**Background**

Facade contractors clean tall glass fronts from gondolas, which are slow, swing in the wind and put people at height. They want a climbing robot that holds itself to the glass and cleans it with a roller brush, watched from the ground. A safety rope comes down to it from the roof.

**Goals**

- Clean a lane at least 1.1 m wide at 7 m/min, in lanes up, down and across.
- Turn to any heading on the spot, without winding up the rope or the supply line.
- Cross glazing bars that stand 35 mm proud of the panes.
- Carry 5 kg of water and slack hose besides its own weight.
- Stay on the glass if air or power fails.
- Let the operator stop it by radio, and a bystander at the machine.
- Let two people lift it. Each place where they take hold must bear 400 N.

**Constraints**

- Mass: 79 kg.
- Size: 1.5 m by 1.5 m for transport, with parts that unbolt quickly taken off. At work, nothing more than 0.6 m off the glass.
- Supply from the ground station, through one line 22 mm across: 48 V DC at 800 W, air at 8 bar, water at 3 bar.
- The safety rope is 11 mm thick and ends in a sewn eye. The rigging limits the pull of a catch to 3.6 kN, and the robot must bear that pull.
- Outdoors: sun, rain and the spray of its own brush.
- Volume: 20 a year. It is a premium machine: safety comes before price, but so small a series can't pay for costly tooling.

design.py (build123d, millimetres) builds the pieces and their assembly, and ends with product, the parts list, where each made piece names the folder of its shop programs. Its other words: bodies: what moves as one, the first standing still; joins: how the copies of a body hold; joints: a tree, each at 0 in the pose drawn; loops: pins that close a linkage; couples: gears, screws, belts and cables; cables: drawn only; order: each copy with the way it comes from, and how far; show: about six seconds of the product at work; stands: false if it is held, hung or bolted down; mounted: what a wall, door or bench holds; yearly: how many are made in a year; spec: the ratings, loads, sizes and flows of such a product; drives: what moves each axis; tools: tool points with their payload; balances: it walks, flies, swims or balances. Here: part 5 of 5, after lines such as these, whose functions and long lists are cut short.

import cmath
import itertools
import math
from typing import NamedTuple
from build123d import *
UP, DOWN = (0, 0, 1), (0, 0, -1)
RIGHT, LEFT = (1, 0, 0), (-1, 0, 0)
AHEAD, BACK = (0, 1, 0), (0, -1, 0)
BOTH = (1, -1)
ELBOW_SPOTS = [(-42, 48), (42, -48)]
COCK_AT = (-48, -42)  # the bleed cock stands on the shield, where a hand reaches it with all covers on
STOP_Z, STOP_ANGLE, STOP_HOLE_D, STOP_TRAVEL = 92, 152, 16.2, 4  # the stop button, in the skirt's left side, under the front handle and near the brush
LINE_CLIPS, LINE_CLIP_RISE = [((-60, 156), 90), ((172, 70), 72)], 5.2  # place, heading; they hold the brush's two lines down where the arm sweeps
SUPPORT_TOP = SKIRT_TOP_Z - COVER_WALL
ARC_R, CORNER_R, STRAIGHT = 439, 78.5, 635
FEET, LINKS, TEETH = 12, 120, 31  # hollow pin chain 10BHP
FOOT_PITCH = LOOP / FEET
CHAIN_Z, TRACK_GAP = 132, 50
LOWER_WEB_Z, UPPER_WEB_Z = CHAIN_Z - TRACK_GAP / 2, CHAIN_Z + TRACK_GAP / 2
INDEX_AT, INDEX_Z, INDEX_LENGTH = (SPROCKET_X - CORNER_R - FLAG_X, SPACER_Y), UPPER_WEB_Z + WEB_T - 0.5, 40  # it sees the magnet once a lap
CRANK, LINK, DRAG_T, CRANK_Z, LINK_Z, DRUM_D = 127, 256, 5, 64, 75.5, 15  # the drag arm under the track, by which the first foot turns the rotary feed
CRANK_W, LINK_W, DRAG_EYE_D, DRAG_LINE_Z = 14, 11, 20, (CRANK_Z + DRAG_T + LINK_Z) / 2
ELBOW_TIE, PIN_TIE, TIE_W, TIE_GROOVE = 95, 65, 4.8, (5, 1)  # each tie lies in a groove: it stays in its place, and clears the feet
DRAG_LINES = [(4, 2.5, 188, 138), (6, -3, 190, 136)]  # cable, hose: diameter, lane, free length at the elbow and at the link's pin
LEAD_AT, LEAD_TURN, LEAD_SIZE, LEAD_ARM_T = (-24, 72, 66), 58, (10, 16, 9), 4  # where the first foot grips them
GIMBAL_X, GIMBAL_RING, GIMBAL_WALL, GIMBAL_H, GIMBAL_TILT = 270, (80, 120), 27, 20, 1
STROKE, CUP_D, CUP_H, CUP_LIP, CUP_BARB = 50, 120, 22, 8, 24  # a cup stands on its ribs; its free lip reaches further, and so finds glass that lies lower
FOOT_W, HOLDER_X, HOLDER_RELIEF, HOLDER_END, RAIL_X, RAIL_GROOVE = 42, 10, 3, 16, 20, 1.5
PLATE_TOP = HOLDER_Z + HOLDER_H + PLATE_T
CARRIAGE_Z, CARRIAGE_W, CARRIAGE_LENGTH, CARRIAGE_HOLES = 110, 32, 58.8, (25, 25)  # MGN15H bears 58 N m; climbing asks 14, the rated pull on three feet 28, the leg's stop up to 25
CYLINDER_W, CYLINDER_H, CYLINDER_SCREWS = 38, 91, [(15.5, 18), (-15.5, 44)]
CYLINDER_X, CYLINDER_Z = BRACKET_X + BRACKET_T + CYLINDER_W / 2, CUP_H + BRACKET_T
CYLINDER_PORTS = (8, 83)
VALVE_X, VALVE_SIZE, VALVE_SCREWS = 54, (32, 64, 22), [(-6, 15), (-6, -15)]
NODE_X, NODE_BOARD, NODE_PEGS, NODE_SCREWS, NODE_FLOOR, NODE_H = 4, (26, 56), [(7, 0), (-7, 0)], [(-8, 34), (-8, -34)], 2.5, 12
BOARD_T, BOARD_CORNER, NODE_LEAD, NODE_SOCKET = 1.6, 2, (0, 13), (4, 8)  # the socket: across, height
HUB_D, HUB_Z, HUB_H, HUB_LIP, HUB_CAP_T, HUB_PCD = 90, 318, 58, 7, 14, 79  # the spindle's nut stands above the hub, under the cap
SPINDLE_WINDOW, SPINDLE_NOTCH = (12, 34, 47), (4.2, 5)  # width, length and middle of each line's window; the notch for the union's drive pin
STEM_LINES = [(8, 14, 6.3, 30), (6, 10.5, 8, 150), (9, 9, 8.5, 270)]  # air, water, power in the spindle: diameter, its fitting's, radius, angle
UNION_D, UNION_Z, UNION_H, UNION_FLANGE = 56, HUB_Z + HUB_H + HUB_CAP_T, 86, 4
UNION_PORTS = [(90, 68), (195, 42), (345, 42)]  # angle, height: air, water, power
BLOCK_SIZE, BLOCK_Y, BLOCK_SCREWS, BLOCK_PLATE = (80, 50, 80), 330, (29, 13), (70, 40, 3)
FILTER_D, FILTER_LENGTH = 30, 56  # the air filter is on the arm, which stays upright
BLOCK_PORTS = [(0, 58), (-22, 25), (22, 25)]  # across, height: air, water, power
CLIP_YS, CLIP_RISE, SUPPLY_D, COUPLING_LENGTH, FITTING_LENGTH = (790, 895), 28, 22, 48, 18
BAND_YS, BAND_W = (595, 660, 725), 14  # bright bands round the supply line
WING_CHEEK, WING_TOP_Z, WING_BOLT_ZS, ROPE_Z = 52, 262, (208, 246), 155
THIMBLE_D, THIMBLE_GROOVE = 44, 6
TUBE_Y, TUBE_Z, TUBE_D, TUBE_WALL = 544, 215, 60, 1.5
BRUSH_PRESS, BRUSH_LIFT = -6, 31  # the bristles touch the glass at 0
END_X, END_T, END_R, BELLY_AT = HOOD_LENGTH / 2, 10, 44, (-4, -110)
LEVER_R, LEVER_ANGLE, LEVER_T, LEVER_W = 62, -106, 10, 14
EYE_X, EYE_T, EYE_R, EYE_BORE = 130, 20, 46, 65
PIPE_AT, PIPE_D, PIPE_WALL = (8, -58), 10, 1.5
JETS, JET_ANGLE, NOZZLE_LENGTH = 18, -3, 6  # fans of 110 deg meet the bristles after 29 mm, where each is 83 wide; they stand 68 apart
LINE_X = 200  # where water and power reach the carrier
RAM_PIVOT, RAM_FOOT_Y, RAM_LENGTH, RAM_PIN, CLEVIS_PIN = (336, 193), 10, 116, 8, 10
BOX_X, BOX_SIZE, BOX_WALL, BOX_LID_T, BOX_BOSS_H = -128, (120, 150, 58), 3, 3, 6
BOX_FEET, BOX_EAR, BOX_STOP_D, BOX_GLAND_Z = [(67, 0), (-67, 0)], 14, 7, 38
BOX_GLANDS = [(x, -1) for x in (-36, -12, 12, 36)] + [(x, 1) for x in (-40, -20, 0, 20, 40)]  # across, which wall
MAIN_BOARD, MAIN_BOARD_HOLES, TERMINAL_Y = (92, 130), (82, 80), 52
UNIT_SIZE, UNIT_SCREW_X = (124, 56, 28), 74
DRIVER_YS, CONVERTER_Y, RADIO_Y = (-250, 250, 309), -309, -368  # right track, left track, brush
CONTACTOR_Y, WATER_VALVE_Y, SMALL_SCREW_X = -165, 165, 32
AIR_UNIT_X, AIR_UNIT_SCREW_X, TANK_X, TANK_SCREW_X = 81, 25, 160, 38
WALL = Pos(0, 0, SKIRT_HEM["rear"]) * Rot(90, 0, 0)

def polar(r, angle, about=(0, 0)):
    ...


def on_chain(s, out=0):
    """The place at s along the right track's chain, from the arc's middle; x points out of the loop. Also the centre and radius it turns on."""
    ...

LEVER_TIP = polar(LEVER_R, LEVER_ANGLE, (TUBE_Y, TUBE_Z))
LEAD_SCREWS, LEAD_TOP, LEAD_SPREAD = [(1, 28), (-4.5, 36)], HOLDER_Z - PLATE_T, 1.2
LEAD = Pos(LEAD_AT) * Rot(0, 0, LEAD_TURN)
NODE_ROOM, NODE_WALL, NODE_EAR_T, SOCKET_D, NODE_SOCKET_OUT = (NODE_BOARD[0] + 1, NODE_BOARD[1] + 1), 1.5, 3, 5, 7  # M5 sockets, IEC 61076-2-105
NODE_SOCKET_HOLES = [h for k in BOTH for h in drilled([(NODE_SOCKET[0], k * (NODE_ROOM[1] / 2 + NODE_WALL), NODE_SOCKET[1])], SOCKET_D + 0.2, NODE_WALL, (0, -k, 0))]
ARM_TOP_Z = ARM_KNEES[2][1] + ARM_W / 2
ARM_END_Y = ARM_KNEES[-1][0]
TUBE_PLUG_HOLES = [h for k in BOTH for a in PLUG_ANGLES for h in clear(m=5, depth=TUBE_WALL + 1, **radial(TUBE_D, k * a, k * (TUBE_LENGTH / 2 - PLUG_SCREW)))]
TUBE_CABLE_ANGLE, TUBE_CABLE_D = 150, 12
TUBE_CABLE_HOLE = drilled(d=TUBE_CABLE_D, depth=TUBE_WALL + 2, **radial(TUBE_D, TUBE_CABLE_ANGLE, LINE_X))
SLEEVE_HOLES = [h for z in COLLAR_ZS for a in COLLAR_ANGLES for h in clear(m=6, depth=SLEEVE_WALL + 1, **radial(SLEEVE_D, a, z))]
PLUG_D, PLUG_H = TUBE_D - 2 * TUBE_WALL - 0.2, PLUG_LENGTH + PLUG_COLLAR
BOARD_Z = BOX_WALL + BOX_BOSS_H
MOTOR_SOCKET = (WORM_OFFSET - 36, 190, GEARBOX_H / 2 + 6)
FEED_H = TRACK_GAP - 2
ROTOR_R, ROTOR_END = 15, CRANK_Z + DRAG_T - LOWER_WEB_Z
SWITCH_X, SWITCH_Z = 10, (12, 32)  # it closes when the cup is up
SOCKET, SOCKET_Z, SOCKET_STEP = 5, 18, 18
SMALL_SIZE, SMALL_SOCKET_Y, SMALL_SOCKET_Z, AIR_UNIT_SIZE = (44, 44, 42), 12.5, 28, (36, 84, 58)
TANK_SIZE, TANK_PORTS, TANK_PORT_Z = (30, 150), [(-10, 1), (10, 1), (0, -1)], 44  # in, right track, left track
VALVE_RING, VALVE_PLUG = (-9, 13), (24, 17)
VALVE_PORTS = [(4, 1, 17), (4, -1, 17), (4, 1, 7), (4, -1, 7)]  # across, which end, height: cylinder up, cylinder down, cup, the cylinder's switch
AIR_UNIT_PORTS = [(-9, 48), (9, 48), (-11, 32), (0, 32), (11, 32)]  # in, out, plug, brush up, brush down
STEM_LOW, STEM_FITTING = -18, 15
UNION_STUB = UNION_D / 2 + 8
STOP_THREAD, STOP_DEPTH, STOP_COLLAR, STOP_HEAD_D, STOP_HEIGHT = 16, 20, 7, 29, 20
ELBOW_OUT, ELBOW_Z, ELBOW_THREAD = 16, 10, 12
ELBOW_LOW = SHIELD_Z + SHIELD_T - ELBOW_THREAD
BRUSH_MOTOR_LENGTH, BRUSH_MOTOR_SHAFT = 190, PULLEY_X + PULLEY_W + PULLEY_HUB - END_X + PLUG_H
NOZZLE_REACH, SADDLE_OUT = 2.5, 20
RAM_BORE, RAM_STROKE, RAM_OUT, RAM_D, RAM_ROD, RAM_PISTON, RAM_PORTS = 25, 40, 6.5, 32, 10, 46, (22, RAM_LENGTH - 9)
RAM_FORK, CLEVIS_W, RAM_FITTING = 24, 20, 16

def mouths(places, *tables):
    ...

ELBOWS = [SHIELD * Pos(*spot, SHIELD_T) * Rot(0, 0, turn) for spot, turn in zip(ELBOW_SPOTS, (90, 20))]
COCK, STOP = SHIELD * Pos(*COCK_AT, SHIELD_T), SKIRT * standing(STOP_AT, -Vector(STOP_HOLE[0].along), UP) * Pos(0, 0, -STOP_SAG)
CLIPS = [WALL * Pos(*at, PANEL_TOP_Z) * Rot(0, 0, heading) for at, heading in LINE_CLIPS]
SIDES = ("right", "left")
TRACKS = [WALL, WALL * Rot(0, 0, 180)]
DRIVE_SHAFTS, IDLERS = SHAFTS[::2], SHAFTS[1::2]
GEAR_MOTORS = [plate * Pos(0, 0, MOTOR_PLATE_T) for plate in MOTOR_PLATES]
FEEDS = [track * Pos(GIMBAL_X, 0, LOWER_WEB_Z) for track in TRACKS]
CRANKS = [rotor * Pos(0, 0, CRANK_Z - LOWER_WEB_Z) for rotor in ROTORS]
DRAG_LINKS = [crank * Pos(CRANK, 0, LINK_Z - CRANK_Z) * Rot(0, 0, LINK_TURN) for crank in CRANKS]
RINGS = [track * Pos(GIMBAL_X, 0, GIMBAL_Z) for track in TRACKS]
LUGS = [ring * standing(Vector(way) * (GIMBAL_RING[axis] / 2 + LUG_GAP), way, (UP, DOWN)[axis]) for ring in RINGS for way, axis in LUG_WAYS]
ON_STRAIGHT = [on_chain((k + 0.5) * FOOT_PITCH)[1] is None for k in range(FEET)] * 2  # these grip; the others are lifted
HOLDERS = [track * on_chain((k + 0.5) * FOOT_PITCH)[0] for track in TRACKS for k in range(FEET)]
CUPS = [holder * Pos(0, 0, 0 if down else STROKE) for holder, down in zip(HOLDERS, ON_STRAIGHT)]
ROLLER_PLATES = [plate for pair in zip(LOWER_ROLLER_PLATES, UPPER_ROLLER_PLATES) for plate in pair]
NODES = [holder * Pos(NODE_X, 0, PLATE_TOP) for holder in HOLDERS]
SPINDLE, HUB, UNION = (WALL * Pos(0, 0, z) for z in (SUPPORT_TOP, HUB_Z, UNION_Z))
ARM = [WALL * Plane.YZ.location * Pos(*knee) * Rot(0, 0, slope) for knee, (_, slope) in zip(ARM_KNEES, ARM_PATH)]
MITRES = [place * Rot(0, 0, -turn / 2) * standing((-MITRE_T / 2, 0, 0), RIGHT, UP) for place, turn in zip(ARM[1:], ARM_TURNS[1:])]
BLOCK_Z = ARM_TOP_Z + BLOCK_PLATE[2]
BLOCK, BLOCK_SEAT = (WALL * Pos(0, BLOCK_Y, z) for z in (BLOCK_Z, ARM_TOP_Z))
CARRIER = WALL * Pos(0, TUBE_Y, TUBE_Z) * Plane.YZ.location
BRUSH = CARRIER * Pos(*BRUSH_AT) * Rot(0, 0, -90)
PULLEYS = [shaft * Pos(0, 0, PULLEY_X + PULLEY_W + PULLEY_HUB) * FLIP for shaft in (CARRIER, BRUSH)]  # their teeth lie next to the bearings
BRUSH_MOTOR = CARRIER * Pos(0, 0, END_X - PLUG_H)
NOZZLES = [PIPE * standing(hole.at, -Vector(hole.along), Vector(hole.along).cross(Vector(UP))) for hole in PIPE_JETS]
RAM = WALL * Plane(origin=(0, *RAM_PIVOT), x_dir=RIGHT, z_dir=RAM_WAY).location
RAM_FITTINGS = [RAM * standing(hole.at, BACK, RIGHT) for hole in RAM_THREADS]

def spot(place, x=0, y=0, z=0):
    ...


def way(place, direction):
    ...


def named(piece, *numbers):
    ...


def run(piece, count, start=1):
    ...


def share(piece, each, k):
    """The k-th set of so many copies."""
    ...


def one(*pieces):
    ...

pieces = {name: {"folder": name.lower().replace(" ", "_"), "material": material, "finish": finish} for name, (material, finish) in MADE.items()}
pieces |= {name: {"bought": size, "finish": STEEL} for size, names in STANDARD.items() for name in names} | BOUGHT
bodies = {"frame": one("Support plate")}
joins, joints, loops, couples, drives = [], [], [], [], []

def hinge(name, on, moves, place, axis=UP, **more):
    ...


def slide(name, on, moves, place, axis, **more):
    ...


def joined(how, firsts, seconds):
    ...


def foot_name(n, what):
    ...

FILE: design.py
for t, side in enumerate(SIDES):
    track, ring, chain, sprocket = f"{side} track", f"{side} gimbal", f"Chain-{t + 1}", f"Sprocket-{t + 1}"
    of, seats = lambda *sets: [c for piece, each in sets for c in share(piece, each, t)], (t + 1, t + 3)  # the drive shaft's lower and upper bearing
    bodies[ring] = of(("Gimbal ring", 1), ("Gimbal pivot", 4))
    bodies[track] = [
        *of(("Track plate", 1), ("Lower track plate", 1), ("Guide spacer", 5), ("Housing screw", 3)), *share("Guide spacer", 5, t + 2), *share("Housing screw", 3, t + 2),
        *share("Gimbal lug", 2, 2 * t), *share("Gimbal bush", 2, 2 * t), *share("Lug dowel", 2, 2 * t), *named("Bearing housing", *seats), *named("Track bearing outer", *seats),
        *of(("Track spacer", 2), ("Track beam", 2), ("Chain guide", 1), ("Track bolt", 13), ("Track nut", 13), ("Shaft seal", 1), ("Chain", 1), ("Lower lug screw", 4), ("Motor post", 3), ("Motor post screw", 3), ("Motor plate", 1),
            ("Motor plate screw", 3), ("Gear motor screw", 4), ("Gear motor", 1), ("Rotary feed", 1), ("Feed screw", 3), ("Index sensor", 1), ("Sensor nut", 1),
            ("Idler shaft", 1), ("Idler bearing inner", 2), ("Idler sleeve", 1), ("Idler spacer", 1), ("Idler bolt", 1), ("Idler nut", 1)),
    ]
    bodies[f"{side} sprocket"] = of(("Drive shaft", 1), ("Gear key", 1), ("Gear motor output", 1), ("Sprocket", 1), ("Sprocket key", 1)) + named("Track bearing inner", *seats)
    bodies[f"{side} idler"] = of(("Idler sprocket", 1), ("Idler bearing outer", 2))
    bodies[f"{side} feed"] = of(("Feed rotor", 1), ("Feed crank", 1), ("Crank screw", 2), ("Feed drum", 1), ("Crank tie", 1))
    bodies[f"{side} drag link"] = of(("Feed link", 1), ("Drum pin", 1), ("Link bush", 1), ("Link tie", 2))
    joined("press", [*named("Track bearing inner", *seats), sprocket], [f"Drive shaft-{t + 1}"] * 3)
    joined("press", share("Idler bearing outer", 2, t), [f"Idler sprocket-{t + 1}"] * 2)

    hinge(f"{side} roll", "frame", ring, RINGS[t], AHEAD, range=[-GIMBAL_TILT, GIMBAL_TILT], holds_by=[f"Buffer-{6 * t + 1}", f"Track plate-{t + 1}"])
    hinge(f"{side} pitch", ring, track, RINGS[t], RIGHT, range=[-GIMBAL_TILT, GIMBAL_TILT], holds_by=[f"Buffer-{6 * t + 3}", f"Track plate-{t + 1}"])
    hinge(f"{side} sprocket", track, f"{side} sprocket", DRIVE_SHAFTS[t] * Pos(0, 0, CHAIN_Z))
    hinge(f"{side} idler", track, f"{side} idler", IDLERS[t] * Pos(0, 0, CHAIN_Z))
    couples.append({"follows": f"{side} idler", "drive": f"{side} sprocket", "between": [f"Idler sprocket-{t + 1}", sprocket], "belt": chain})
    hinge(f"{side} feed", track, f"{side} feed", FEEDS[t])  # the drag arm turns it once a lap
    hinge(f"{side} drag link", f"{side} feed", f"{side} drag link", DRAG_LINKS[t])
    loops.append({"between": [f"{side} drag link", foot_name(t * FEET, "foot")], "at": spot(DRAG_LINKS[t], LINK), "axis": way(WALL, UP)})

    for k in range(FEET):
        n = t * FEET + k
        foot, cup, pin = foot_name(n, "foot"), foot_name(n, "cup"), f"Chain pin-{n + 1}"
        bodies[foot] = [c for piece, each in (("Foot holder", 1), ("Chain pin", 1), ("Chain pin clip", 1), ("Lower roller plate", 1), ("Upper roller plate", 1), ("Lower plate screw", 2), ("Upper plate screw", 2),
                                              ("Guide roller", 10), ("Rail", 1), ("Rail screw", 2), ("Piston rod", 1), ("Rod washer", 1), ("Rod screw", 1), ("Foot valve", 1), ("Valve screw", 2),
                                              ("Node tray", 1), ("Foot node", 1), ("Node screw", 2), ("Node socket", 2), ("Node resin", 1)) for c in share(piece, each, n)]
        bodies[foot] += [] if k else of(("Link pin", 1), ("Index magnet", 1), ("Line holder", 1), ("Line holder screw", 2))
        bodies[cup] = [c for piece, each in (("Carriage", 1), ("Cup bracket", 1), ("Carriage screw", 4), ("Lift cylinder", 1), ("Cylinder screw", 2), ("Suction cup", 1)) for c in share(piece, each, n)]
        _, centre, radius = on_chain((k + 0.5) * FOOT_PITCH)
        half = math.floor(FOOT_PITCH / 2)
        if centre:
            turn = round(math.degrees(half / radius), 1)
            hinge(foot if k else track, track, foot, TRACKS[t] * Pos(*centre, CHAIN_Z), range=[-turn, turn])
        else:
            slide(foot, track, foot, HOLDERS[n] * Pos(0, 0, CHAIN_Z), AHEAD, range=[-half, half])
        if k:
            couples.append({"follows": foot, "drive": f"{side} sprocket", "ratio": CORNER_R / radius if centre else math.radians(CORNER_R), "between": [pin, sprocket], "belt": chain})
        else:
            couples.append({"follows": f"{side} sprocket", "drive": track, "ratio": ARC_R / CORNER_R, "between": [sprocket, pin], "belt": chain})
        slide(foot_name(n, "lift"), foot, cup, CUPS[n] * Pos(RAIL_X + 5, 0, CARRIAGE_Z), UP, range=[0, STROKE] if ON_STRAIGHT[n] else [-STROKE, 0])
        drives.append({"joint": foot_name(n, "lift"), "by": [f"Piston rod-{n + 1}", f"Lift cylinder-{n + 1}"], "rated": 330, "peak": 390, "speed": 250})
    drives.append({"joint": track, "by": [f"Gear motor-{t + 1}", f"Gear motor output-{t + 1}"], "rated": 335, "peak": 500, "speed": 17, "brake": True})

ARM_LENGTHS = one("Arm root", "Arm riser", "Arm boom", "Arm knee", "Arm tip")
bodies["arm"] = [
    *ARM_LENGTHS, *one("Hub", "Hub spacer", "Hub cap", "Rotary union", "Right rope wing", "Left rope wing", "Rope thimble", "Rope pin", "Rope pin nut", "Supply block", "Relief valve", "Power socket", "Power gland"),
    *run("Hub bearing outer", 2), *run("Union screw", 4), *run("Arm bolt", 4), *run("Arm nut", 4), *run("Block screw", 4), *run("Supply coupling", 2), *run("Block fitting", 2), *run("Hose clip", 2), *run("Clip screw", 2),
    *run("Hose band", 3), *run("Mitre plate", 4), *run("Clip stud", 2), *run("Arm sleeve", 2), *one("Block plate", "Air filter", "Hub seal"),
]
bodies["carrier"] = [
    *one("Carrier tube", "Grommet", "Carrier sleeve", "Lift lever", "Line strap", "Right end plate", "Left end plate", "Hood", "Spray pipe", "Pipe saddle", "Brush motor", "Belt", "Belt case"),
    *one("Bearing retainer", "Motor bearing outer", "Belt tensioner", "Tensioner screw", "Pipe tab", "Pipe tab screw"), *run("Retainer screw", 3), *run("Nozzle", JETS),
    *run("Sleeve collar", 2), *run("Sleeve screw", 4), *run("Tube plug", 2), *run("Plug screw", 4), *run("End plate screw", 8), *run("Hood end", 2), *run("Hood screw", 4), *run("Hood nut", 4),
    *run("Pipe plug", 2), *run("Brush bearing outer", 2), *run("Brush motor screw", 4), *run("Case screw", 4),
]
bodies["brush"] = [*one("Brush roller", "Driven stub axle", "Idle stub axle"), *run("Brush bearing inner", 2), *run("Stub screw", 2), *run("Stub nut", 2), "Pulley-2", "Pulley key-2", "Pulley screw-2"]
bodies["brush motor"] = one("Brush motor shaft", "Motor bearing inner", "Pulley", "Pulley key", "Pulley screw")
bodies["stop button"] = one("Stop button head")
bodies["ram"], bodies["ram rod"] = one("Ram", "Ram fitting", "Ram elbow"), one("Ram rod", "Clevis pin", "Clevis pin clip")

hinge("swivel", "frame", "arm", HUB * Pos(0, 0, HUB_H / 2), holds_by="load")  # the rope keeps the arm upright while the body turns beneath it
hinge("brush lift", "frame", "carrier", CARRIER * Pos(0, 0, EYE_X + EYE_T / 2), range=[BRUSH_PRESS, BRUSH_LIFT])  # down, it floats; the two regulators offset its weight, by the tilt sensor
hinge("brush spin", "carrier", "brush", BRUSH * Pos(0, 0, END_X + END_T / 2))  # it runs negative: the bristles sweep backward, and their drag eases the brush off the glass
hinge("brush motor", "carrier", "brush motor", BRUSH_MOTOR)
hinge("ram swing", "frame", "ram", RAM, RIGHT, range=[-3, 5])

slide("ram stroke", "ram", "ram rod", RAM * Pos(0, 0, RAM_LENGTH), UP, range=[-RAM_OUT, RAM_STROKE - RAM_OUT])
slide("stop button", "frame", "stop button", STOP, UP, range=[-STOP_TRAVEL, 0], holds_by=one("Stop button", "Stop button head"))
loops.append({"between": ["ram rod", "carrier"], "at": spot(WALL, 0, *LEVER_TIP), "axis": way(WALL, RIGHT)})
couples.append({"follows": "brush motor", "drive": "brush spin", "between": ["Pulley-1", "Pulley-2"], "belt": "Belt-1"})
drives.append({"joint": "brush lift", "by": one("Ram", "Ram rod"), "rated": 20, "peak": 24, "speed": 60})
drives.append({"joint": "brush spin", "by": one("Brush motor", "Brush motor shaft"), "rated": 4.2, "peak": 8, "speed": 2100})

joined("press", run("Track bearing outer", 4), run("Bearing housing", 4))
joined("press", run("Hub bearing outer", 2), ["Hub-1"] * 2)
joined("press", one("Brush bearing outer", "Motor bearing outer", "Motor bearing inner"), one("Right end plate", "Tube plug", "Brush motor shaft"))
joined("press", run("Feed drum", 2), run("Feed crank", 2))
joined("press", run("Lug dowel", 8), run("Gimbal lug", 8))
joined("press", run("Brush bearing inner", 2), one("Driven stub axle", "Idle stub axle"))
# Seals and bushes are sold oversize for a bore of their nominal size, at which they are drawn
joined("press", run("Shaft seal", 2), named("Bearing housing", 3, 4))
joined("press", one("Hub seal"), one("Hub"))
joined("press", run("Link bush", 2), run("Feed link", 2))
joined("press", run("Gimbal bush", 8), run("Gimbal lug", 8))
joined("press", run("Carrier bush", 2), run("Carrier eye", 2))
joined("press", run("Box insert", 8), ["Control box-1"] * 8)  # knurled, and melted in with an iron
joined("glue", one("Shield seal", "Splash lip") + run("Line clip", 2), one("Hub shield", "Skirt", "Centre panel", "Centre panel"))
joined("glue", run("Index magnet", 2), named("Upper roller plate", 1, FEET + 1))
TRAYS = run("Node tray", 2 * FEET)
joined("glue", run("Foot node", 2 * FEET) + run("Node resin", 2 * FEET) + run("Node socket", 4 * FEET), 2 * TRAYS + [tray for tray in TRAYS for _ in BOTH])  # the resin holds them all
joined("clamp", one("Pipe saddle"), one("Spray pipe"))
joined("tie", one("Line strap") + run("Crank tie", 2) + run("Link tie", 4), one("Carrier tube") + run("Feed crank", 2) + named("Feed link", 1, 1, 2, 2))
joined("solder", one("Pipe tab"), one("Spray pipe"))  # silver brazed
joined("weld", ARM_LENGTHS[:-1] + ARM_LENGTHS[1:], 2 * run("Mitre plate", 4))  # TIG
joined("weld", one("Block plate", "Lift lever") + run("Hood end", 2), one("Arm boom", "Carrier sleeve", "Hood", "Hood"))  # TIG
joined("weld", run("Clip stud", 2), 2 * one("Arm boom"))  # stud welded


# Order of assembly

def first(*names):
    return {"put": list(names)}


def put(names, direction, travel, place=WALL):
    return {"put": names, "from": way(place, direction), "travel": travel}


def group(name, *steps):
    return {"group": name, "steps": list(steps)}


def singly(piece, start, places, travel):
    """Screws that each come along their own axis."""
    return [put([f"{piece}-{start + k}"], UP, travel, place) for k, place in enumerate(places)]


def roller_plate_group(n, upper):
    k = 2 * n + upper
    rollers = [put(share("Guide roller", 5, k)[:3], DOWN, 20, ROLLER_PLATES[k]), put(share("Guide roller", 5, k)[3:], LEFT, 20, ROLLER_PLATES[k])]
    magnet = [put([f"Index magnet-{n // FEET + 1}"], DOWN, 20)] if upper and n % FEET == 0 else []
    return group(f"roller plate {k + 1}", first(f"{('Lower', 'Upper')[upper]} roller plate-{n + 1}"), *magnet, *rollers)


def holder_group(n):
    return group(f"holder {n + 1}", first(f"Foot holder-{n + 1}"), put([f"Rail-{n + 1}", f"Carriage-{n + 1}"], RIGHT, 30, HOLDERS[n]), put(share("Rail screw", 2, n), LEFT, 40, HOLDERS[n]))


def node_group(n):
    sockets = singly("Node socket", 2 * n + 1, mouths([NODES[n]], NODE_SOCKET_HOLES), 10)
    return group(f"node {n + 1}", first(f"Node tray-{n + 1}"), put([f"Foot node-{n + 1}"], UP, 20), *sockets, {"put": [f"Node resin-{n + 1}"], "in_place": "poured"})


def track_group(t):
    feet, of = range(t * FEET, (t + 1) * FEET), lambda piece, each=1: share(piece, each, t)
    on_feet = lambda piece, each=1: of(piece, each * FEET)
    bearing = lambda k, inward, outward: [
        put([f"Bearing housing-{k + 1}"], inward, 30), put(share("Housing screw", 3, k), outward, 30), put([f"Track bearing outer-{k + 1}", f"Track bearing inner-{k + 1}"], inward, 30)]
    shaft = group(f"shaft {t + 1}", first(*of("Drive shaft")), put(of("Sprocket key"), RIGHT, 20, DRIVE_SHAFTS[t]), put(of("Sprocket"), UP, 150))
    low, high = ([f"Idler bearing outer-{k}", f"Idler bearing inner-{k}"] for k in (2 * t + 1, 2 * t + 2))
    idler = group(
        f"idler {t + 1}", first(*of("Idler sprocket")), put(low, DOWN, 20), put(of("Idler spacer"), UP, 20), put(high, UP, 20),
        put(of("Idler shaft"), DOWN, 50), put(of("Idler sleeve"), UP, 30))
    crank = group(f"crank {t + 1}", first(*of("Feed crank")), put(of("Feed drum"), UP, 20))
    link = group(f"drag link {t + 1}", first(*of("Feed link")), put(of("Link bush"), UP, 20))
    gimbal = group(
        f"gimbal {t + 1}", first(*of("Gimbal ring")),
        *(step for k in range(4 * t, 4 * t + 4) for step in (
            group(f"lug {k + 1}", first(f"Gimbal lug-{k + 1}"), put([f"Gimbal bush-{k + 1}"], DOWN, 25, LUGS[k]), put([f"Lug dowel-{k + 1}"], BACK, 25, LUGS[k])),
            put([f"@lug {k + 1}"], UP, 25, LUGS[k]), put([f"Gimbal pivot-{k + 1}"], UP, 55, LUGS[k]))))
    upper = group(
        f"upper plate {t + 1}", first(*of("Track plate")), *bearing(t + 2, DOWN, UP), put(of("Motor post", 3), UP, 30), put(of("Motor post screw", 3), DOWN, 30),
        put(of("Index sensor"), UP, 60), put(of("Sensor nut"), DOWN, 50),
        gimbal, put([f"@gimbal {t + 1}"], UP, 40), put(of("Lower lug screw", 4), DOWN, 30))
    return group(
        f"track {t + 1}", first(*of("Lower track plate")), *bearing(t, UP, DOWN),
        put(of("Rotary feed") + of("Feed rotor"), UP, 70), put(of("Feed screw", 3), DOWN, 30),
        shaft, put([f"@shaft {t + 1}"], UP, 60), idler, put([f"@idler {t + 1}"], UP, 60),
        put(of("Track spacer", 2) + of("Track beam", 2) + of("Guide spacer", 5), UP, 60), put(of("Chain guide"), UP, 60), put(share("Guide spacer", 5, t + 2), UP, 40),
        {"put": of("Chain"), "in_place": "wound"},  # and closed by its connecting link
        *(step for n in feet for step in (holder_group(n), put([f"@holder {n + 1}"], RIGHT, 60, HOLDERS[n]))), put(on_feet("Chain pin"), UP, 80),
        *(put([f"Chain pin clip-{n + 1}"], AHEAD, 30, HOLDERS[n]) for n in feet),
        upper, put([f"@upper plate {t + 1}"], UP, 140), put(of("Track bolt", 13) + of("Idler bolt"), UP, 90), put(of("Track nut", 13) + of("Idler nut"), DOWN, 30), put(of("Shaft seal"), UP, 120),
        *(step for n in feet for step in (roller_plate_group(n, 0), put([f"@roller plate {2 * n + 1}"], DOWN, 50))), put(on_feet("Lower plate screw", 2), DOWN, 30),
        link, put([f"@drag link {t + 1}"], DOWN, 30), crank, put([f"@crank {t + 1}"], DOWN, 30), put(of("Link pin") + of("Drum pin") + of("Crank screw", 2), DOWN, 30),
        put(of("Line holder"), DOWN, 30), put(of("Line holder screw", 2), DOWN, 30), *({"put": [tie], "in_place": "tied"} for tie in of("Crank tie") + of("Link tie", 2)),
        *(put(names, RIGHT, 70, HOLDERS[n]) for n in feet for names in ([f"Cup bracket-{n + 1}"], share("Carriage screw", 4, n))),
        put(on_feet("Lift cylinder") + on_feet("Piston rod"), UP, 170), put(on_feet("Rod washer"), UP, 30), *(put(share("Cylinder screw", 2, n), RIGHT, 50, HOLDERS[n]) for n in feet), put(on_feet("Suction cup"), DOWN, 80),
        *(step for n in feet for step in (roller_plate_group(n, 1), put([f"@roller plate {2 * n + 2}"], UP, 60))), put(on_feet("Upper plate screw", 2) + on_feet("Rod screw"), UP, 40),
        *(step for n in feet for step in (node_group(n), put([f"@node {n + 1}"], UP, 40))), put(on_feet("Foot valve"), UP, 40), put(on_feet("Valve screw", 2) + on_feet("Node screw", 2), UP, 50),
        put(of("Gear key"), RIGHT, 20, DRIVE_SHAFTS[t]),
        group(f"gear motor {t + 1}", first(*of("Motor plate")), put(of("Gear motor") + of("Gear motor output"), UP, 30), put(of("Gear motor screw", 4), DOWN, 30)),
        put([f"@gear motor {t + 1}"], UP, 90), put(of("Motor plate screw", 3), UP, 90))


def along_carrier(names, k, travel):
    return put(names, (k, 0, 0), travel)


CONTROL_BOX = group(
    "control box", first("Control box-1"), put(run("Box insert", 8), UP, 70), put(run("Box gland", 4), BACK, 30), put(run("Box gland", 5, 5), AHEAD, 30),
    put(run("Gland nut", 4), AHEAD, 30), put(run("Gland nut", 5, 5), BACK, 30))
ARM_WELDMENT = group(
    "arm", first(ARM_LENGTHS[0]), *(step for k in range(4) for step in (put([f"Mitre plate-{k + 1}"], UP, 20, MITRES[k]), put([ARM_LENGTHS[k + 1]], RIGHT, 40, ARM[k + 1]))),
    put(one("Block plate") + run("Clip stud", 2), UP, 20))
HUB_GROUP = group(
    "hub", first("Hub-1"), put(one("Hub bearing outer", "Hub bearing inner"), UP, 70), put(one("Hub spacer", "Inner hub spacer"), UP, 70), put(named("Hub bearing outer", 2) + named("Hub bearing inner", 2), UP, 70),
    put(one("Hub seal"), DOWN, 20))
SLEEVE = group("sleeve", first("Carrier sleeve-1"), put(one("Lift lever"), (0, *polar(1, LEVER_ANGLE)), 30), *(along_carrier([f"Sleeve collar-{e + 1}"], k, 40) for e, k in enumerate(BOTH)))
HOOD = group("hood", first("Hood-1"), *(along_carrier([f"Hood end-{e + 1}"], k, 20) for e, k in enumerate(BOTH)))
MOTOR_PLUG = group(
    "motor plug", first("Tube plug-1"), along_carrier(one("Brush motor", "Brush motor shaft"), -1, 80), along_carrier(run("Brush motor screw", 4), 1, 40),
    along_carrier(one("Motor bearing outer", "Motor bearing inner"), 1, 50))
DRIVEN_END = group(
    "driven end", first("Right end plate-1"), along_carrier(one("Brush bearing outer", "Brush bearing inner"), 1, 20), along_carrier(one("Bearing retainer"), 1, 20),
    along_carrier(run("Retainer screw", 3), 1, 20), along_carrier(one("Driven stub axle"), 1, 90))
IDLE_END = group("idle end", first("Idle stub axle-1"), along_carrier(named("Brush bearing outer", 2) + named("Brush bearing inner", 2), 1, 80))
SPRAY_PIPE = group(
    "spray pipe", first("Spray pipe-1"), along_carrier(one("Pipe tab"), -1, 20), along_carrier(one("Pipe saddle"), 1, 460), put(run("Nozzle", JETS), UP, 20, NOZZLES[0]))

BRUSH_UNIT = group(
    "brush unit", first("Carrier tube-1"), SLEEVE, along_carrier(["@sleeve"], -1, 800), *singly("Sleeve screw", 1, mouths([CARRIER], SLEEVE_HOLES), 30),
    *(step for e, k in enumerate(BOTH) for step in (
        group(f"eye {e + 1}", first(f"Carrier eye-{e + 1}"), along_carrier([f"Carrier bush-{e + 1}"], -k, 40)), along_carrier([f"@eye {e + 1}"], k, 540))),
    along_carrier(one("Line strap"), 1, 480), put(one("Grommet"), UP, 20, CARRIER * TUBE_CABLE_HOLE[0].mouth), MOTOR_PLUG, along_carrier(["@motor plug"], 1, 230), along_carrier(["Tube plug-2"], -1, 40), *singly("Plug screw", 1, mouths([CARRIER], TUBE_PLUG_HOLES), 25),
    DRIVEN_END, along_carrier(["@driven end"], 1, 90), along_carrier(run("End plate screw", 4), 1, 50),
    SPRAY_PIPE, put(["@spray pipe"], DOWN, 130), along_carrier(one("Pipe plug"), 1, 50),
    along_carrier(one("Brush roller"), -1, 1300), IDLE_END, along_carrier(["@idle end"], -1, 90), put(run("Stub screw", 2), DOWN, 80), put(run("Stub nut", 2), UP, 20),
    along_carrier(one("Left end plate"), -1, 40), along_carrier(run("End plate screw", 4, 5) + ["Pipe plug-2", "Pipe tab screw-1"], -1, 50),
    HOOD, put(["@hood"], (0, *polar(1, 30)), 150),
    *(step for e, k in enumerate(BOTH) for step in (along_carrier(share("Hood screw", 2, e), k, 50), {"put": share("Hood nut", 2, e), "path": [way(WALL, (-10 * k, 0, 0)), way(WALL, (0, -130, -52))]})),
    *(put([f"Pulley key-{k + 1}"], RIGHT, 20, pulley) for k, pulley in enumerate(PULLEYS)), along_carrier(run("Pulley", 2), 1, 40), put(["Pulley screw-1"], RIGHT, 30, PULLEYS[0]), put(["Pulley screw-2"], RIGHT, 30, PULLEYS[1]),
    {"put": one("Belt"), "in_place": "wound"},  # it is endless, and slides on together with both pulleys
    along_carrier(one("Belt tensioner"), 1, 40), along_carrier(one("Tensioner screw"), 1, 40),
    along_carrier(one("Belt case"), 1, 50), along_carrier(run("Case screw", 4), 1, 50))

order = [
    first("Support plate-1"),
    put(run("Post", 10) + run("Support rib", 2), UP, 30), put(run("Post screw", 10) + run("Rib screw", 20), DOWN, 30),
    put(run("Buffer post", 12), DOWN, 30), put(run("Post screw", 12, 11), UP, 30), put(run("Buffer", 12), DOWN, 30),
    put(one("Ram foot"), DOWN, 30), put(run("Ram foot screw", 2), DOWN, 50),
    track_group(0), put(["@track 1"], DOWN, 120), track_group(1), put(["@track 2"], DOWN, 120), put(run("Upper lug screw", 8), UP, 60),
    put(one("Spindle"), UP, 30), put(run("Spindle screw", 6) + run("Shield standoff", 3), UP, 170),
    CONTROL_BOX, put(["@control box"], UP, 60), put(run("Box screw", 2), UP, 80), put(one("Controller"), UP, 80), put(run("Board screw", 4), UP, 80),
    put(one("Box gasket"), UP, 30), put(one("Box lid"), UP, 30), put(run("Box lid screw", 4), UP, 30),
    put(run("Motor driver", 3) + one("Converter", "Radio receiver", "Contactor", "Water valve", "Reservoir", "Air unit"), UP, 80), put(run("Unit screw", 18), UP, 90),
    group("shield", first("Hub shield-1"), put(one("Shield seal", "Shield grommet", "Water elbow", "Brush connector", "Bleed cock"), UP, 30), put(run("Elbow nut", 3), DOWN, 30)),
    put(["@shield"], UP, 100), put(run("Shield screw", 3), UP, 100),
    group("skirt", first("Skirt-1"), put(one("Stop button", "Stop button head"), UP, 40, STOP), put(one("Stop button nut"), DOWN, 30, STOP)), put(["@skirt"], UP, 330),
    put(one("Ram", "Ram rod"), UP, 200, RAM), {"put": one("Ram pin"), "path": [way(WALL, (30, 0, 0)), way(WALL, (0, 0, -220))]}, put(one("Ram pin clip"), AHEAD, 40, RAM),
    put(one("Ram fitting"), BACK, 60, RAM), {"put": one("Ram elbow"), "path": [way(RAM, (0, -7, 0)), way(WALL, (30, 0, 0)), way(WALL, (0, 0, -220))]},
    put(one("Lid"), UP, 180), put(run("Lid screw", 12), UP, 60), put(run("Handle", 4), UP, 40), put(run("Handle screw", 8), UP, 70),
    put(run("Brush mount", 2), UP, 60), put(run("Mount screw", 4), UP, 90),
    BRUSH_UNIT, put(["@brush unit"], AHEAD, 150), put(one("Tie rod"), UP, 80),
    *(along_carrier([f"Tie bolt-{e + 1}", f"Eye bolt-{e + 1}"], k, 90) for e, k in enumerate(BOTH)),
    {"put": one("Clevis pin"), "path": [way(WALL, (30, 0, 0)), way(WALL, (0, 4, -200))]}, put(one("Clevis pin clip"), AHEAD, 40, RAM), put(one("Splash lip"), DOWN, 110),
    HUB_GROUP, put(["@hub"], UP, 80), put(one("Spindle nut"), UP, 30), put(one("Hub cap"), UP, 30), put(one("Rotary union", "Union stem"), UP, 40), put(run("Union screw", 4), UP, 110),
    put(one("Panel gasket"), UP, 220), {"put": one("Centre panel"), "path": [way(WALL, move) for move in ((0, 0, 16), (0, 35, 0), (0, 0, 200))]},
    put(run("Panel sleeve", 2), UP, 60), put(run("Panel screw", 2) + run("Line clip", 2), UP, 60),
    group(
        "tether arm", ARM_WELDMENT, first("@arm"), put(one("Supply block") + run("Hose clip", 2), UP, 30), put(run("Block screw", 4), DOWN, 80), put(run("Clip screw", 2), RIGHT, 30),
        put(one("Air filter"), AHEAD, 30), put(run("Supply coupling", 2) + one("Power socket"), AHEAD, 30), put(run("Block fitting", 2) + one("Power gland"), BACK, 30), put(one("Relief valve"), UP, 30),
        put(["Arm sleeve-2"], DOWN, 80), put(["Arm sleeve-1"], DOWN, 40), put(one("Right rope wing"), RIGHT, 30), put(one("Left rope wing"), LEFT, 30), put(one("Rope thimble"), DOWN, 70),
        put(run("Arm bolt", 2, 3) + one("Rope pin"), RIGHT, 110), put(run("Arm nut", 2, 3) + one("Rope pin nut"), LEFT, 110)),
    put(["@tether arm"], AHEAD, 90), put(run("Arm bolt", 2), RIGHT, 80), put(run("Arm nut", 2), LEFT, 40), put(run("Hose band", 3), UP, 40),
]

# Cables and hoses. The ground station gives air at 8 bar, water at 3 bar and 48 V DC at 17 A through one supply line.
# Its 48 V is isolated from the mains and has a 20 A fuse; no mains reaches the robot. Eighteen fan nozzles pass up to 2 L/min.
# The plug on the supply block isolates the robot. The covers only shed water: every electric unit beneath them is sealed itself.
# 48 V, 17 A, 4 mm2: supply block, slip ring and contactor, all for 40 A; from its contacts a lead of its own to each of the three drivers (4.5 A, limited to 4.8 A, 2.5 mm2).
# 48 V, 2 A, ahead of the contacts: the converter.
# 24 V, 4 A, from the converter: controller and radio receiver. Behind the receiver's stop relay: contactor coil (0.2 A), water valve (0.2 A), air unit (0.2 A),
# the drivers' safe-torque-off inputs, and through a self-resetting fuse of its own and the rotary feed each track's twelve foot nodes (0.4 A).
# Each track driver reaches its motor's windings, brake and encoder by one hybrid cable. The encoder is absolute, so each foot's place is known after a power cut;
# the index sensor, which sees only the first foot, checks it once a lap. The brush driver's cable passes the hub shield and the carrier tube.
# The controller speaks CAN to the drivers and the receiver, and LIN to each track's nodes. It reads the air unit's pressure switch, and sets its two regulators from its own tilt sensor.
# Each node pulses its foot's four coils (vacuum, blow off, lift, lower) and reads its vacuum switch and its cylinder's switch, by one potted lead.
# Blowing off unlatches the ejector and fills the cup; the foot is lifted once the vacuum is gone, and the track stops if it is not up before the corner.
# The controller lets no foot go unless the vacuum switches show that enough others hold; otherwise it stops both tracks. The friction test gives their number.
# Ejector and lift valve latch: without power or bus no foot moves. Each ejector shuts its own air off at -85 kPa and starts again at -75 kPa, with no power.
# If the air fails, a check valve keeps each cup's vacuum and pilot-operated check valves lock each leg. The pressure switch stops the tracks at 6 bar;
# the reservoir then has 1.2 normal litres down to 3 bar, to top up cups that take 0.005 each time.
# The bus cables have moulded M5 plugs, and the last foot of each ring has caps on its free ports; they are not drawn
# One stop button is on the skirt, wired to the receiver by two channels, and one on the radio control. Either drops the receiver's two relays, which lie in series.
# They open the contactor, take the drivers' torque off, so that the brakes fall in, and cut the supply of every valve, which stays as it is.
# The contactor's mirror contact is wired back to the receiver, which doesn't start again if a contact has welded.

def via(body, place, *stations):
    """Points on one body, each (x, y, z) or (x, y, z, direction)."""
    return [[body, spot(place, *s[:3]), *(way(place, Vector(d).normalized()) for d in s[3:])] for s in stations]


def cable(d, finish, *stretches):
    through = list(itertools.chain(*stretches))
    for before, here, after in zip(through, through[1:], through[2:]):
        if len(here) == 2:
            behind, ahead = ((Vector(q[1]) - Vector(p[1])).normalized() for p, q in ((before, here), (here, after)))
            here.append(way(Location(), (behind + ahead).normalized()))
    return {"d": d, "finish": finish, "through": through}


def slack(start, end, length, stations=7, steps=36):
    """Stations along a free loop of this length between two places, each with its x along the line. It bends as a springy hose does: its heading turns evenly, plus two waves."""
    gap = start.inverse() * end
    turn, goal = math.radians(gap.orientation.Z), complex(gap.position.X, gap.position.Y)
    heading = lambda t, waves: cmath.rect(1, turn * t + waves.real * math.sin(2 * math.pi * t) + waves.imag * math.sin(math.pi * t))
    reach = lambda t, waves: sum(heading(t * (k + 0.5) / steps, waves) for k in range(steps)) * t * length / steps
    waves = complex(-math.copysign(0.6, turn))
    for _ in range(20):
        miss = goal - reach(1, waves)
        u, v = ((reach(1, waves + nudge) - reach(1, waves)) / abs(nudge) for nudge in (0.001, 0.001j))
        waves += complex((miss.conjugate() * v).imag, (u.conjugate() * miss).imag) / (u.conjugate() * v).imag / 2
    loop = [(reach(t, waves), heading(t, waves), t * gap.position.Z) for t in (k / (stations - 1) for k in range(stations))]
    return [(*spot(start, at.real, at.imag, z), way(start, (ahead.real, ahead.imag, 0))) for at, ahead, z in loop]


def inside(d, finish, *stations):
    return cable(d, finish, via("frame", WALL, *stations))


def entering(station):
    return (*station[:3], tuple(-v for v in station[3]))


def unit_socket(y, side, row):
    return side * (UNIT_SIZE[0] / 2 + SOCKET), y + row * SOCKET_STEP, SUPPORT_TOP + SOCKET_Z, (side, 0, 0)


def small_socket(y, side, row):
    return side * (SMALL_SIZE[0] / 2 + SOCKET), y + row * SMALL_SOCKET_Y, SUPPORT_TOP + SMALL_SOCKET_Z, (side, 0, 0)


def small_inlet(y):
    facing_hub = -math.copysign(1, y)
    return 0, y + facing_hub * (SMALL_SIZE[1] / 2 + SOCKET), SUPPORT_TOP + SMALL_SOCKET_Z, (0, facing_hub, 0)


def air_port(k):
    return AIR_UNIT_X + AIR_UNIT_PORTS[k][0], AIR_UNIT_SIZE[1] / 2 + SOCKET, SUPPORT_TOP + AIR_UNIT_PORTS[k][1], AHEAD


def tank_port(k):
    x, end = TANK_PORTS[k]
    return TANK_X + x, end * (TANK_SIZE[1] / 2 + SOCKET), SUPPORT_TOP + TANK_PORT_Z, (0, end, 0)


def gland(k):
    """From the controller's terminal out through its gland."""
    x, end = BOX_GLANDS[k]
    z = SUPPORT_TOP + BOX_GLAND_Z
    return [(BOX_X + x, end * TERMINAL_Y, SUPPORT_TOP + BOARD_Z + BOARD_T + 6, UP), (BOX_X + x, end * (BOX_SIZE[1] / 2 - 6), z, (0, end, 0)), (BOX_X + x, end * (BOX_SIZE[1] / 2 + 24), z, (0, end, 0))]


def through_clip(k):
    return via("frame", CLIPS[k], (-6, 0, LINE_CLIP_RISE, RIGHT), (6, 0, LINE_CLIP_RISE, RIGHT))


def into_feed(t, y):
    """Down through the gimbal, into the fixed part of a rotary feed."""
    return via("frame", TRACKS[t], (GIMBAL_X - 4, y, SUPPORT_TOP + 8, (0.3, 0, -1))) + via(f"{SIDES[t]} track", TRACKS[t], (GIMBAL_X, y, UPPER_WEB_Z + 20, DOWN), (GIMBAL_X, y, LOWER_WEB_Z + FEED_H, DOWN))


HOSE, AIR, WIRE, ROPE = "black rubber", "#3f7fc4 plastic", "#26262a plastic", "#e9e6da paint"
RIGHT_DRIVER, LEFT_DRIVER, BRUSH_DRIVER = DRIVER_YS
CLIP_Z, SPLIT_Y, ROPE_D, ROPE_LENGTH = ARM_TOP_Z + CLIP_RISE, 570, 11, 620
ROPE_R = THIMBLE_D / 2 - THIMBLE_GROOVE + ROPE_D / 2 + 0.5
STEM_END, WINDOW_Z = UNION_Z + STEM_LOW - STEM_FITTING, SUPPORT_TOP + SPINDLE_WINDOW[2]
SERVICE_LOOP = [(*polar(60, 180 - k * 90, (10, 350)), 298 + 5 * k, (*polar(1, 90 - k * 90), 0)) for k in range(6)]  # the water hose lies in one turn over the lid
MAIN_LINES = [(10, (0, 5.8)), (8, (-5.5, -3.5)), (9, (5, -3.2))]  # air, water, power: diameter, place in the supply line

cables = [
    cable(ROPE_D, ROPE, via(  # the safety rope ends in a sewn eye; its seam is not drawn
        "arm", WALL * Pos(0, ARM_END_Y, ROPE_Z), (0, ROPE_LENGTH, 0, BACK), (0, 150, 6, BACK), (0, 0, ROPE_R, BACK), (0, -ROPE_R, 0, DOWN), (0, 0, -ROPE_R, AHEAD), (0, 150, -6, AHEAD), (0, 230, -8, AHEAD))),
    cable(SUPPLY_D, HOSE, via("arm", WALL, (0, ARM_END_Y + ROPE_LENGTH, 330, (0, -1, 0.2)), *((0, y, CLIP_Z, BACK) for y in (CLIP_YS[1] + 20, *BAND_YS[::-1], SPLIT_Y)))),
]
for (d, (x, y)), (across, height), (angle, port_z) in zip(MAIN_LINES, BLOCK_PORTS, UNION_PORTS):
    z, side = BLOCK_Z + height, (across > 0) - (across < 0)
    bow = [(105 * side, 150, z + 6), (112 * side, 22, UNION_Z + port_z + 4, BACK)] if side else [(0, 160, z + 8)]
    cables.append(cable(d, HOSE, via("arm", WALL, (-x, SPLIT_Y, CLIP_Z + y, BACK), (across, BLOCK_Y + BLOCK_SIZE[1] / 2 + COUPLING_LENGTH + (0 if side else FILTER_LENGTH), z, BACK))))
    cables.append(cable(d, HOSE, via("arm", WALL, (across, BLOCK_Y - BLOCK_SIZE[1] / 2 - FITTING_LENGTH, z, BACK), *bow, (*polar(UNION_STUB, angle), UNION_Z + port_z, (*polar(-1, angle), 0)))))

air_down, water_down, power_down = (
    [(*polar(r, angle), STEM_END, DOWN), (*polar(r, angle), WINDOW_Z + 22, DOWN), (*polar(r + 28, angle), WINDOW_Z - 6, (*polar(1, angle), 0))] for *_, r, angle in STEM_LINES)
cables += [
    inside(8, AIR, *air_down, (42, 46, 268, AHEAD), (26, 100, 268, AHEAD), (50, 125, 272, RIGHT), (74, 100, 274, BACK), entering(air_port(0))),
    inside(6, HOSE, *water_down, (-43, 44, 264, AHEAD), (-18, 98, 259), entering(small_inlet(WATER_VALVE_Y))),
    inside(9, WIRE, *power_down, entering(small_inlet(CONTACTOR_Y))),
    inside(10, AIR, air_port(1), (120, 114, 272, RIGHT), entering(tank_port(0))),
    cable(8, AIR, via("frame", WALL, tank_port(1), (202, 110, 272, RIGHT), (236, 62, 272)), into_feed(0, 6)),
    cable(8, AIR, via("frame", WALL, tank_port(2), (120, -120, 280, LEFT), (0, -122, 294, LEFT), (-170, -122, 292, LEFT), (-222, -62, 280)), into_feed(1, 6)),

    inside(7, WIRE, small_socket(CONTACTOR_Y, 1, -1), (94, -204, 250, BACK), entering(unit_socket(RIGHT_DRIVER, 1, 1))),
    inside(7, WIRE, small_socket(CONTACTOR_Y, 1, 1), (52, -122, 257, AHEAD), (42, 0, 258, AHEAD), (44, 96, 256, AHEAD), (56, 146, 240), (92, 200, 244, AHEAD), entering(unit_socket(LEFT_DRIVER, 1, -1))),
    inside(7, WIRE, small_socket(CONTACTOR_Y, 1, 0), (62, -126, 257, AHEAD), (53, 0, 257, AHEAD), (54, 92, 256, AHEAD), (72, 140, 238), (102, 200, 233, AHEAD), (102, 292, 234, AHEAD), entering(unit_socket(BRUSH_DRIVER, 1, 1))),
    inside(6, WIRE, small_socket(CONTACTOR_Y, -1, -1), (-112, -236, 238, BACK), entering(unit_socket(CONVERTER_Y, -1, 1))),
    inside(4, AIR, (AIR_UNIT_X, -AIR_UNIT_SIZE[1] / 2 - SOCKET, SUPPORT_TOP + AIR_UNIT_PORTS[1][1], BACK), (50, -84, 284, LEFT), (-20, -84, 284, LEFT), (COCK_AT[0], COCK_AT[1] - 18, 282, AHEAD), (*COCK_AT, ELBOW_LOW, UP)),
    cable(5, WIRE, via("frame", STOP, (0, STOP_THREAD / 2, 5 - STOP_DEPTH, AHEAD)), via(  # it passes over the feet, against the support plate's rim
        "frame", WALL, (-441, 290, 204), (-424, 280, 215.5, (0.88, -0.47, 0)), (-400, 267, 215.5, (0.88, -0.47, 0)), (-386, 232, 228), (-398, 150, 233), (-390, -24, 233), (-378, -98, 233), (-300, -200, 234), (-180, -370, 240),
        entering(unit_socket(RADIO_Y, -1, -1)))),
    inside(4, WIRE, small_socket(CONTACTOR_Y, -1, 0), (-52, -186, 265, BACK), (-30, -280, 264), (70, -326, 264, RIGHT), (96, -338, 254, (0, -0.8, -0.6)), entering(unit_socket(RADIO_Y, 1, 1))),
    inside(6, WIRE, *gland(0), (-160, -250, 256), entering(unit_socket(CONVERTER_Y, -1, -1))),
    inside(5, WIRE, *gland(1), (-136, -290, 264), entering(unit_socket(RADIO_Y, -1, 0))),
    inside(5, WIRE, *gland(2), (-112, -200, 256), entering(unit_socket(RIGHT_DRIVER, -1, 0))),
    inside(4, WIRE, *gland(3), entering(small_socket(CONTACTOR_Y, -1, 1))),
    cable(4, WIRE, via("frame", WALL, *gland(4), (-192, 122, 276, LEFT), (-232, 60, 280)), into_feed(1, -6)),
    inside(5, WIRE, *gland(5), (-130, 190, 256), entering(unit_socket(LEFT_DRIVER, -1, -1))),
    inside(4, WIRE, *gland(6), (-100, 160, 260), entering(small_socket(WATER_VALVE_Y, -1, 1))),
    cable(4, WIRE, via("frame", WALL, *gland(7), (-70, 136, 286, RIGHT), (150, 132, 292, RIGHT), (216, 60, 288)), into_feed(0, -6)),
    inside(4, WIRE, *gland(8), (-60, 124, 276, RIGHT), (34, 128, 266, RIGHT), (70, 86, 258, BACK), entering(air_port(2))),
    inside(5, WIRE, unit_socket(LEFT_DRIVER, -1, 1), (-98, 298, 244, AHEAD), entering(unit_socket(BRUSH_DRIVER, -1, 1))),
    inside(6, HOSE, small_socket(WATER_VALVE_Y, -1, -1), (-52, 124, 256, BACK), (-44, 76, 274), (*ELBOW_SPOTS[0], ELBOW_LOW, UP)),
    inside(7, WIRE, unit_socket(BRUSH_DRIVER, 1, -1), (108, 244, 256, BACK), (86, 182, 264), (70, 140, 280), (42, 40, 278, BACK), (42, -20, 278, BACK), (*ELBOW_SPOTS[1], ELBOW_LOW, UP)),
    cable(6, HOSE, via("frame", ELBOWS[0], (ELBOW_OUT, 0, ELBOW_Z, RIGHT)), through_clip(0), via("frame", WALL, (-58, 216, 319), *SERVICE_LOOP, (150, 444, 324), (LINE_X - 14, 500, 256)),
          via("carrier", CARRIER, (-38, -6, LINE_X - 8, (0, -1, 0)), (-37, -34, LINE_X, (0, -1, 0)), (PIPE_AT[0] - SADDLE_OUT, PIPE_AT[1], LINE_X, RIGHT))),
    cable(7, WIRE, via("frame", ELBOWS[1], (ELBOW_OUT, 0, ELBOW_Z, RIGHT)), via("frame", WALL, (130, 0, 319)), through_clip(1), via("frame", WALL, (188, 150, 319), (196, 240, 330), (LINE_X, 400, 324), (LINE_X, 456, 296)),
          via("carrier", CARRIER, *((*polar(r, TUBE_CABLE_ANGLE), LINE_X, (*polar(-1, TUBE_CABLE_ANGLE), 0)) for r in (TUBE_D, TUBE_D / 2 - 4)), (0, 0, LINE_X + 30, UP), (0, 0, END_X - PLUG_H - BRUSH_MOTOR_LENGTH, UP))),
]
RAM_TUBES = [  # each comes down through the slot in the support plate
    via("frame", WALL, (84, 368, 240, LEFT), (18, 368, 240, LEFT)) + via("ram", RAM_FITTINGS[0], (0, 0, RAM_FITTING, DOWN)),
    via("frame", WALL, (84, 380, 236, LEFT), (24, 382, 234, LEFT), (2, 396, 214, (-0.2, 0.7, -0.7))) + via("ram", RAM_FITTINGS[1], (RAM_FITTING, 0, RAM_FITTING - 5, LEFT)),
]
for k, lane in enumerate((112, 120)):
    cables.append(cable(4, AIR, via("frame", WALL, air_port(3 + k), (air_port(3 + k)[0] + 4, 90, 256), (lane, 160, 236, AHEAD), (lane, 340, 236, AHEAD)), RAM_TUBES[k]))

RING_PORT, RING_LENGTH = (VALVE_X + VALVE_RING[0], VALVE_SIZE[1] / 2 + SOCKET, PLATE_TOP + VALVE_RING[1]), 180  # a link is as long as a sprocket's bend asks
BUS_PORT, BUS_LENGTH = (NODE_X + NODE_SOCKET[0], NODE_ROOM[1] / 2 + NODE_WALL + NODE_SOCKET_OUT, PLATE_TOP + NODE_SOCKET[1]), 125

for t, side in enumerate(SIDES):
    track, plate = f"{side} track", TRACKS[t]
    cables.append(cable(
        8, WIRE, via("frame", plate, unit_socket(RIGHT_DRIVER, 1, 0), (128, -190, 248, AHEAD)), via(track, GEAR_MOTORS[t], (*MOTOR_SOCKET, RIGHT))))
    cables.append(cable(
        4, WIRE, via(track, plate, (*INDEX_AT, INDEX_Z - INDEX_LENGTH, DOWN), (152, 160, 111), (192, 150, 118), (212, 156, UPPER_WEB_Z, UP)),
        via("frame", plate, (206, 184, SUPPORT_TOP), (150, 250, 250), entering(unit_socket(LEFT_DRIVER, 1, 0 if t == 0 else 1)))))

    # Cable and hose go from the feed's rotor along the drag arm to the first foot, and rise ahead of it to its sockets; the ring runs back from there
    holder, lead, crank, link = HOLDERS[t * FEET], foot_name(t * FEET, "foot"), CRANKS[t] * Pos(0, 0, DRAG_LINE_Z - CRANK_Z), DRAG_LINKS[t] * Pos(0, 0, DRAG_LINE_Z - LINK_Z)
    for (d, lane, at_elbow, at_pin), finish, rise, (x, y, z) in zip(DRAG_LINES, (WIRE, AIR), ((15, 90), (34, 86)), (BUS_PORT, RING_PORT)):
        grip = holder * LEAD * Pos(0, LEAD_SPREAD * lane)
        elbow = slack(crank * Pos(CRANK - ELBOW_TIE, lane), link * Pos(ELBOW_TIE, lane), at_elbow)
        pin = slack(link * Pos(LINK - PIN_TIE, lane), grip * Pos(-LEAD_SIZE[0] / 2, 0), at_pin)
        cables.append(cable(
            d, finish, via(f"{side} feed", crank, (ROTOR_R, lane, 0, RIGHT)), via(f"{side} feed", Location(), *elbow[:3]),
            via(f"{side} drag link", Location(), *elbow[3:], *pin[:4]), via(lead, Location(), *pin[4:]), via(lead, grip, (LEAD_SIZE[0] / 2, 0, 0, RIGHT)),
            via(lead, holder, (rise[0] - 20, rise[1], LEAD_AT[2] + 3, RIGHT), (*rise, 96, UP), (*rise, 160, UP), (x, y, z, BACK))))

    for k in range(FEET):
        n = t * FEET + k
        holder, foot, cup = HOLDERS[n], foot_name(n, "foot"), foot_name(n, "cup")
        up, down, vacuum, switch = ((VALVE_X + x, end * RING_PORT[1], PLATE_TOP + z, (0, end, 0)) for x, end, z in VALVE_PORTS)
        low, high = (CYLINDER_Z + z for z in CYLINDER_PORTS)
        bow, port_y = (54, 64)[not ON_STRAIGHT[n]], CYLINDER_W / 2 + 7  # a lifted foot's tubes bow out
        cables += [
            cable(4, AIR, via(foot, holder, up, (55, bow, 179, DOWN)), via(cup, CUPS[n], (CYLINDER_X, port_y, high, BACK))),
            cable(4, AIR, via(foot, holder, down, (55, -56, 179, DOWN)), via(cup, CUPS[n], (CYLINDER_X - 2, -bow, low + 26, DOWN), (CYLINDER_X, -port_y, low, AHEAD))),
            cable(4, "clear", via(foot, holder, vacuum, (66, 54, 170, DOWN)), via(cup, CUPS[n], (68, bow - 6, CUP_H + 30, DOWN), (24, 48, CUP_H - 4, LEFT), (0, CUP_BARB, CUP_H - 5, BACK))),
            cable(2.5, WIRE, via(foot, holder, switch, (66, -48, 174, DOWN)), via(cup, CUPS[n], (CYLINDER_X + SWITCH_X, -CYLINDER_W / 2 - 2.5, CYLINDER_Z + SWITCH_Z[1], DOWN))),
            cable(3.5, WIRE, via(foot, NODES[n], (*NODE_LEAD, NODE_FLOOR + BOARD_T + 0.5, UP), (*NODE_LEAD, NODE_H - 1, UP), (NODE_LEAD[0] + 11, NODE_LEAD[1] + 5, NODE_H + 10, (1, 0.4, 0))), via(foot, holder, (VALVE_X - VALVE_SIZE[0] / 2 - SOCKET, VALVE_PLUG[0], PLATE_TOP + VALVE_PLUG[1], RIGHT))),
        ]
        if k:
            m = t * FEET + (k + 1) % FEET
            between, ahead = plate * on_chain((k + 1) * FOOT_PITCH)[0], (foot_name(m, "foot"), HOLDERS[m])
            for d, finish, (x, y, z), length in ((6, AIR, RING_PORT, RING_LENGTH), (4, WIRE, BUS_PORT, BUS_LENGTH)):
                sag = math.sqrt(length ** 2 - math.dist(spot(holder, x, y), spot(ahead[1], x, -y)) ** 2) / 2.5
                cables.append(cable(d, finish, via(foot, holder, (x, y, z, AHEAD)), via(foot, between, (x, 0, z - sag, AHEAD)), via(*ahead, (x, -y, z, AHEAD))))

# To travel, the tracks run opposite ways about the robot's centre; to turn, the same way. The arm and the feet that grip stand still on the wall, so they turn alike.
# Eight cups stand on the straights, and seven hold while one changes. In a lane across the facade the rope is kept taut and takes most of the weight.
TRACK_TURN = round(math.degrees(math.floor(FOOT_PITCH / 2) / ARC_R), 1)
STRAIGHT_FEET = [n for n in range(2 * FEET) if ON_STRAIGHT[n]]
ARC_FEET = [n for n in range(2 * FEET) if on_chain((n + 0.5) * FOOT_PITCH)[2] == ARC_R]  # those in the corners stay lifted


def lifts(feet, value):
    return {foot_name(n, "lift"): value for n in feet}


def travel(angle):
    return {"right track": angle, "left track": -angle}


def turn_by(angle):
    return {"right track": angle, "left track": angle, "swivel": angle}


show = [
    {"move": {**travel(-TRACK_TURN), "brush lift": BRUSH_PRESS / 2, "brush spin": -360}, "seconds": 0.7},
    {"move": {**travel(TRACK_TURN), "brush spin": -1440}, "seconds": 1.4, "steady": True},
    {"move": {**travel(0), "brush lift": BRUSH_LIFT}, "seconds": 0.7},
    {"move": lifts(ARC_FEET, -STROKE), "seconds": 0.3},
    {"move": lifts(STRAIGHT_FEET, STROKE), "seconds": 0.3},
    {"move": turn_by(TRACK_TURN), "seconds": 0.7},
    {"move": turn_by(-TRACK_TURN), "seconds": 1.3},
    {"move": turn_by(0), "seconds": 0.7},
    {"move": lifts(STRAIGHT_FEET, 0), "seconds": 0.3},
    {"move": {**lifts(ARC_FEET, 0), "brush lift": 0, "brush spin": -1800}, "seconds": 0.6},
]

flows = [
    {"of": medium, "bar": bar, "in": spot(BLOCK, x, BLOCK_SIZE[1] / 2 + ahead + COUPLING_LENGTH - 2, z), "out": spot(BLOCK, x, 2 - BLOCK_SIZE[1] / 2 - FITTING_LENGTH, z), "bore": 6}
    for (medium, bar, ahead), (x, z) in zip((("air", 8, FILTER_LENGTH), ("water", 3, 0)), BLOCK_PORTS)
]

# The rope catches the robot after 0.5 m, the most slack that the roof's winch allows. At the roof it hangs on a tear-webbing absorber, which opens at 3 kN,
# passes 3.6 kN at most and pays out 0.2 m; like the winch it is part of the rigging
loads = [  # that catch; half the robot's weight on one handle
    {"on": "Rope thimble-1", "newtons": 3600, "way": way(WALL, AHEAD)},
    {"on": "Handle-1", "newtons": 400, "way": way(WALL, UP)},
]

product = {
    "name": "Facade cleaning robot on suction feet",
    "yearly": 20,
    "pieces": pieces,
    "bodies": bodies,
    "joins": joins,
    "joints": joints,
    "loops": loops,
    "couples": couples,
    "drives": drives,
    "tools": [{"on": "Brush roller-1", "at": spot(BRUSH), "payload_kg": 5}],
    "cables": cables,
    "order": order,
    "show": show,
    "stands": False,
    "mounted": [f"Suction cup-{n + 1}" for n in STRAIGHT_FEET],
    "balances": True,  # it walks on the glass
    "spec": {"grams": 79000, "volts": 48, "watts": 800, "flows": flows, "loads": loads},
}
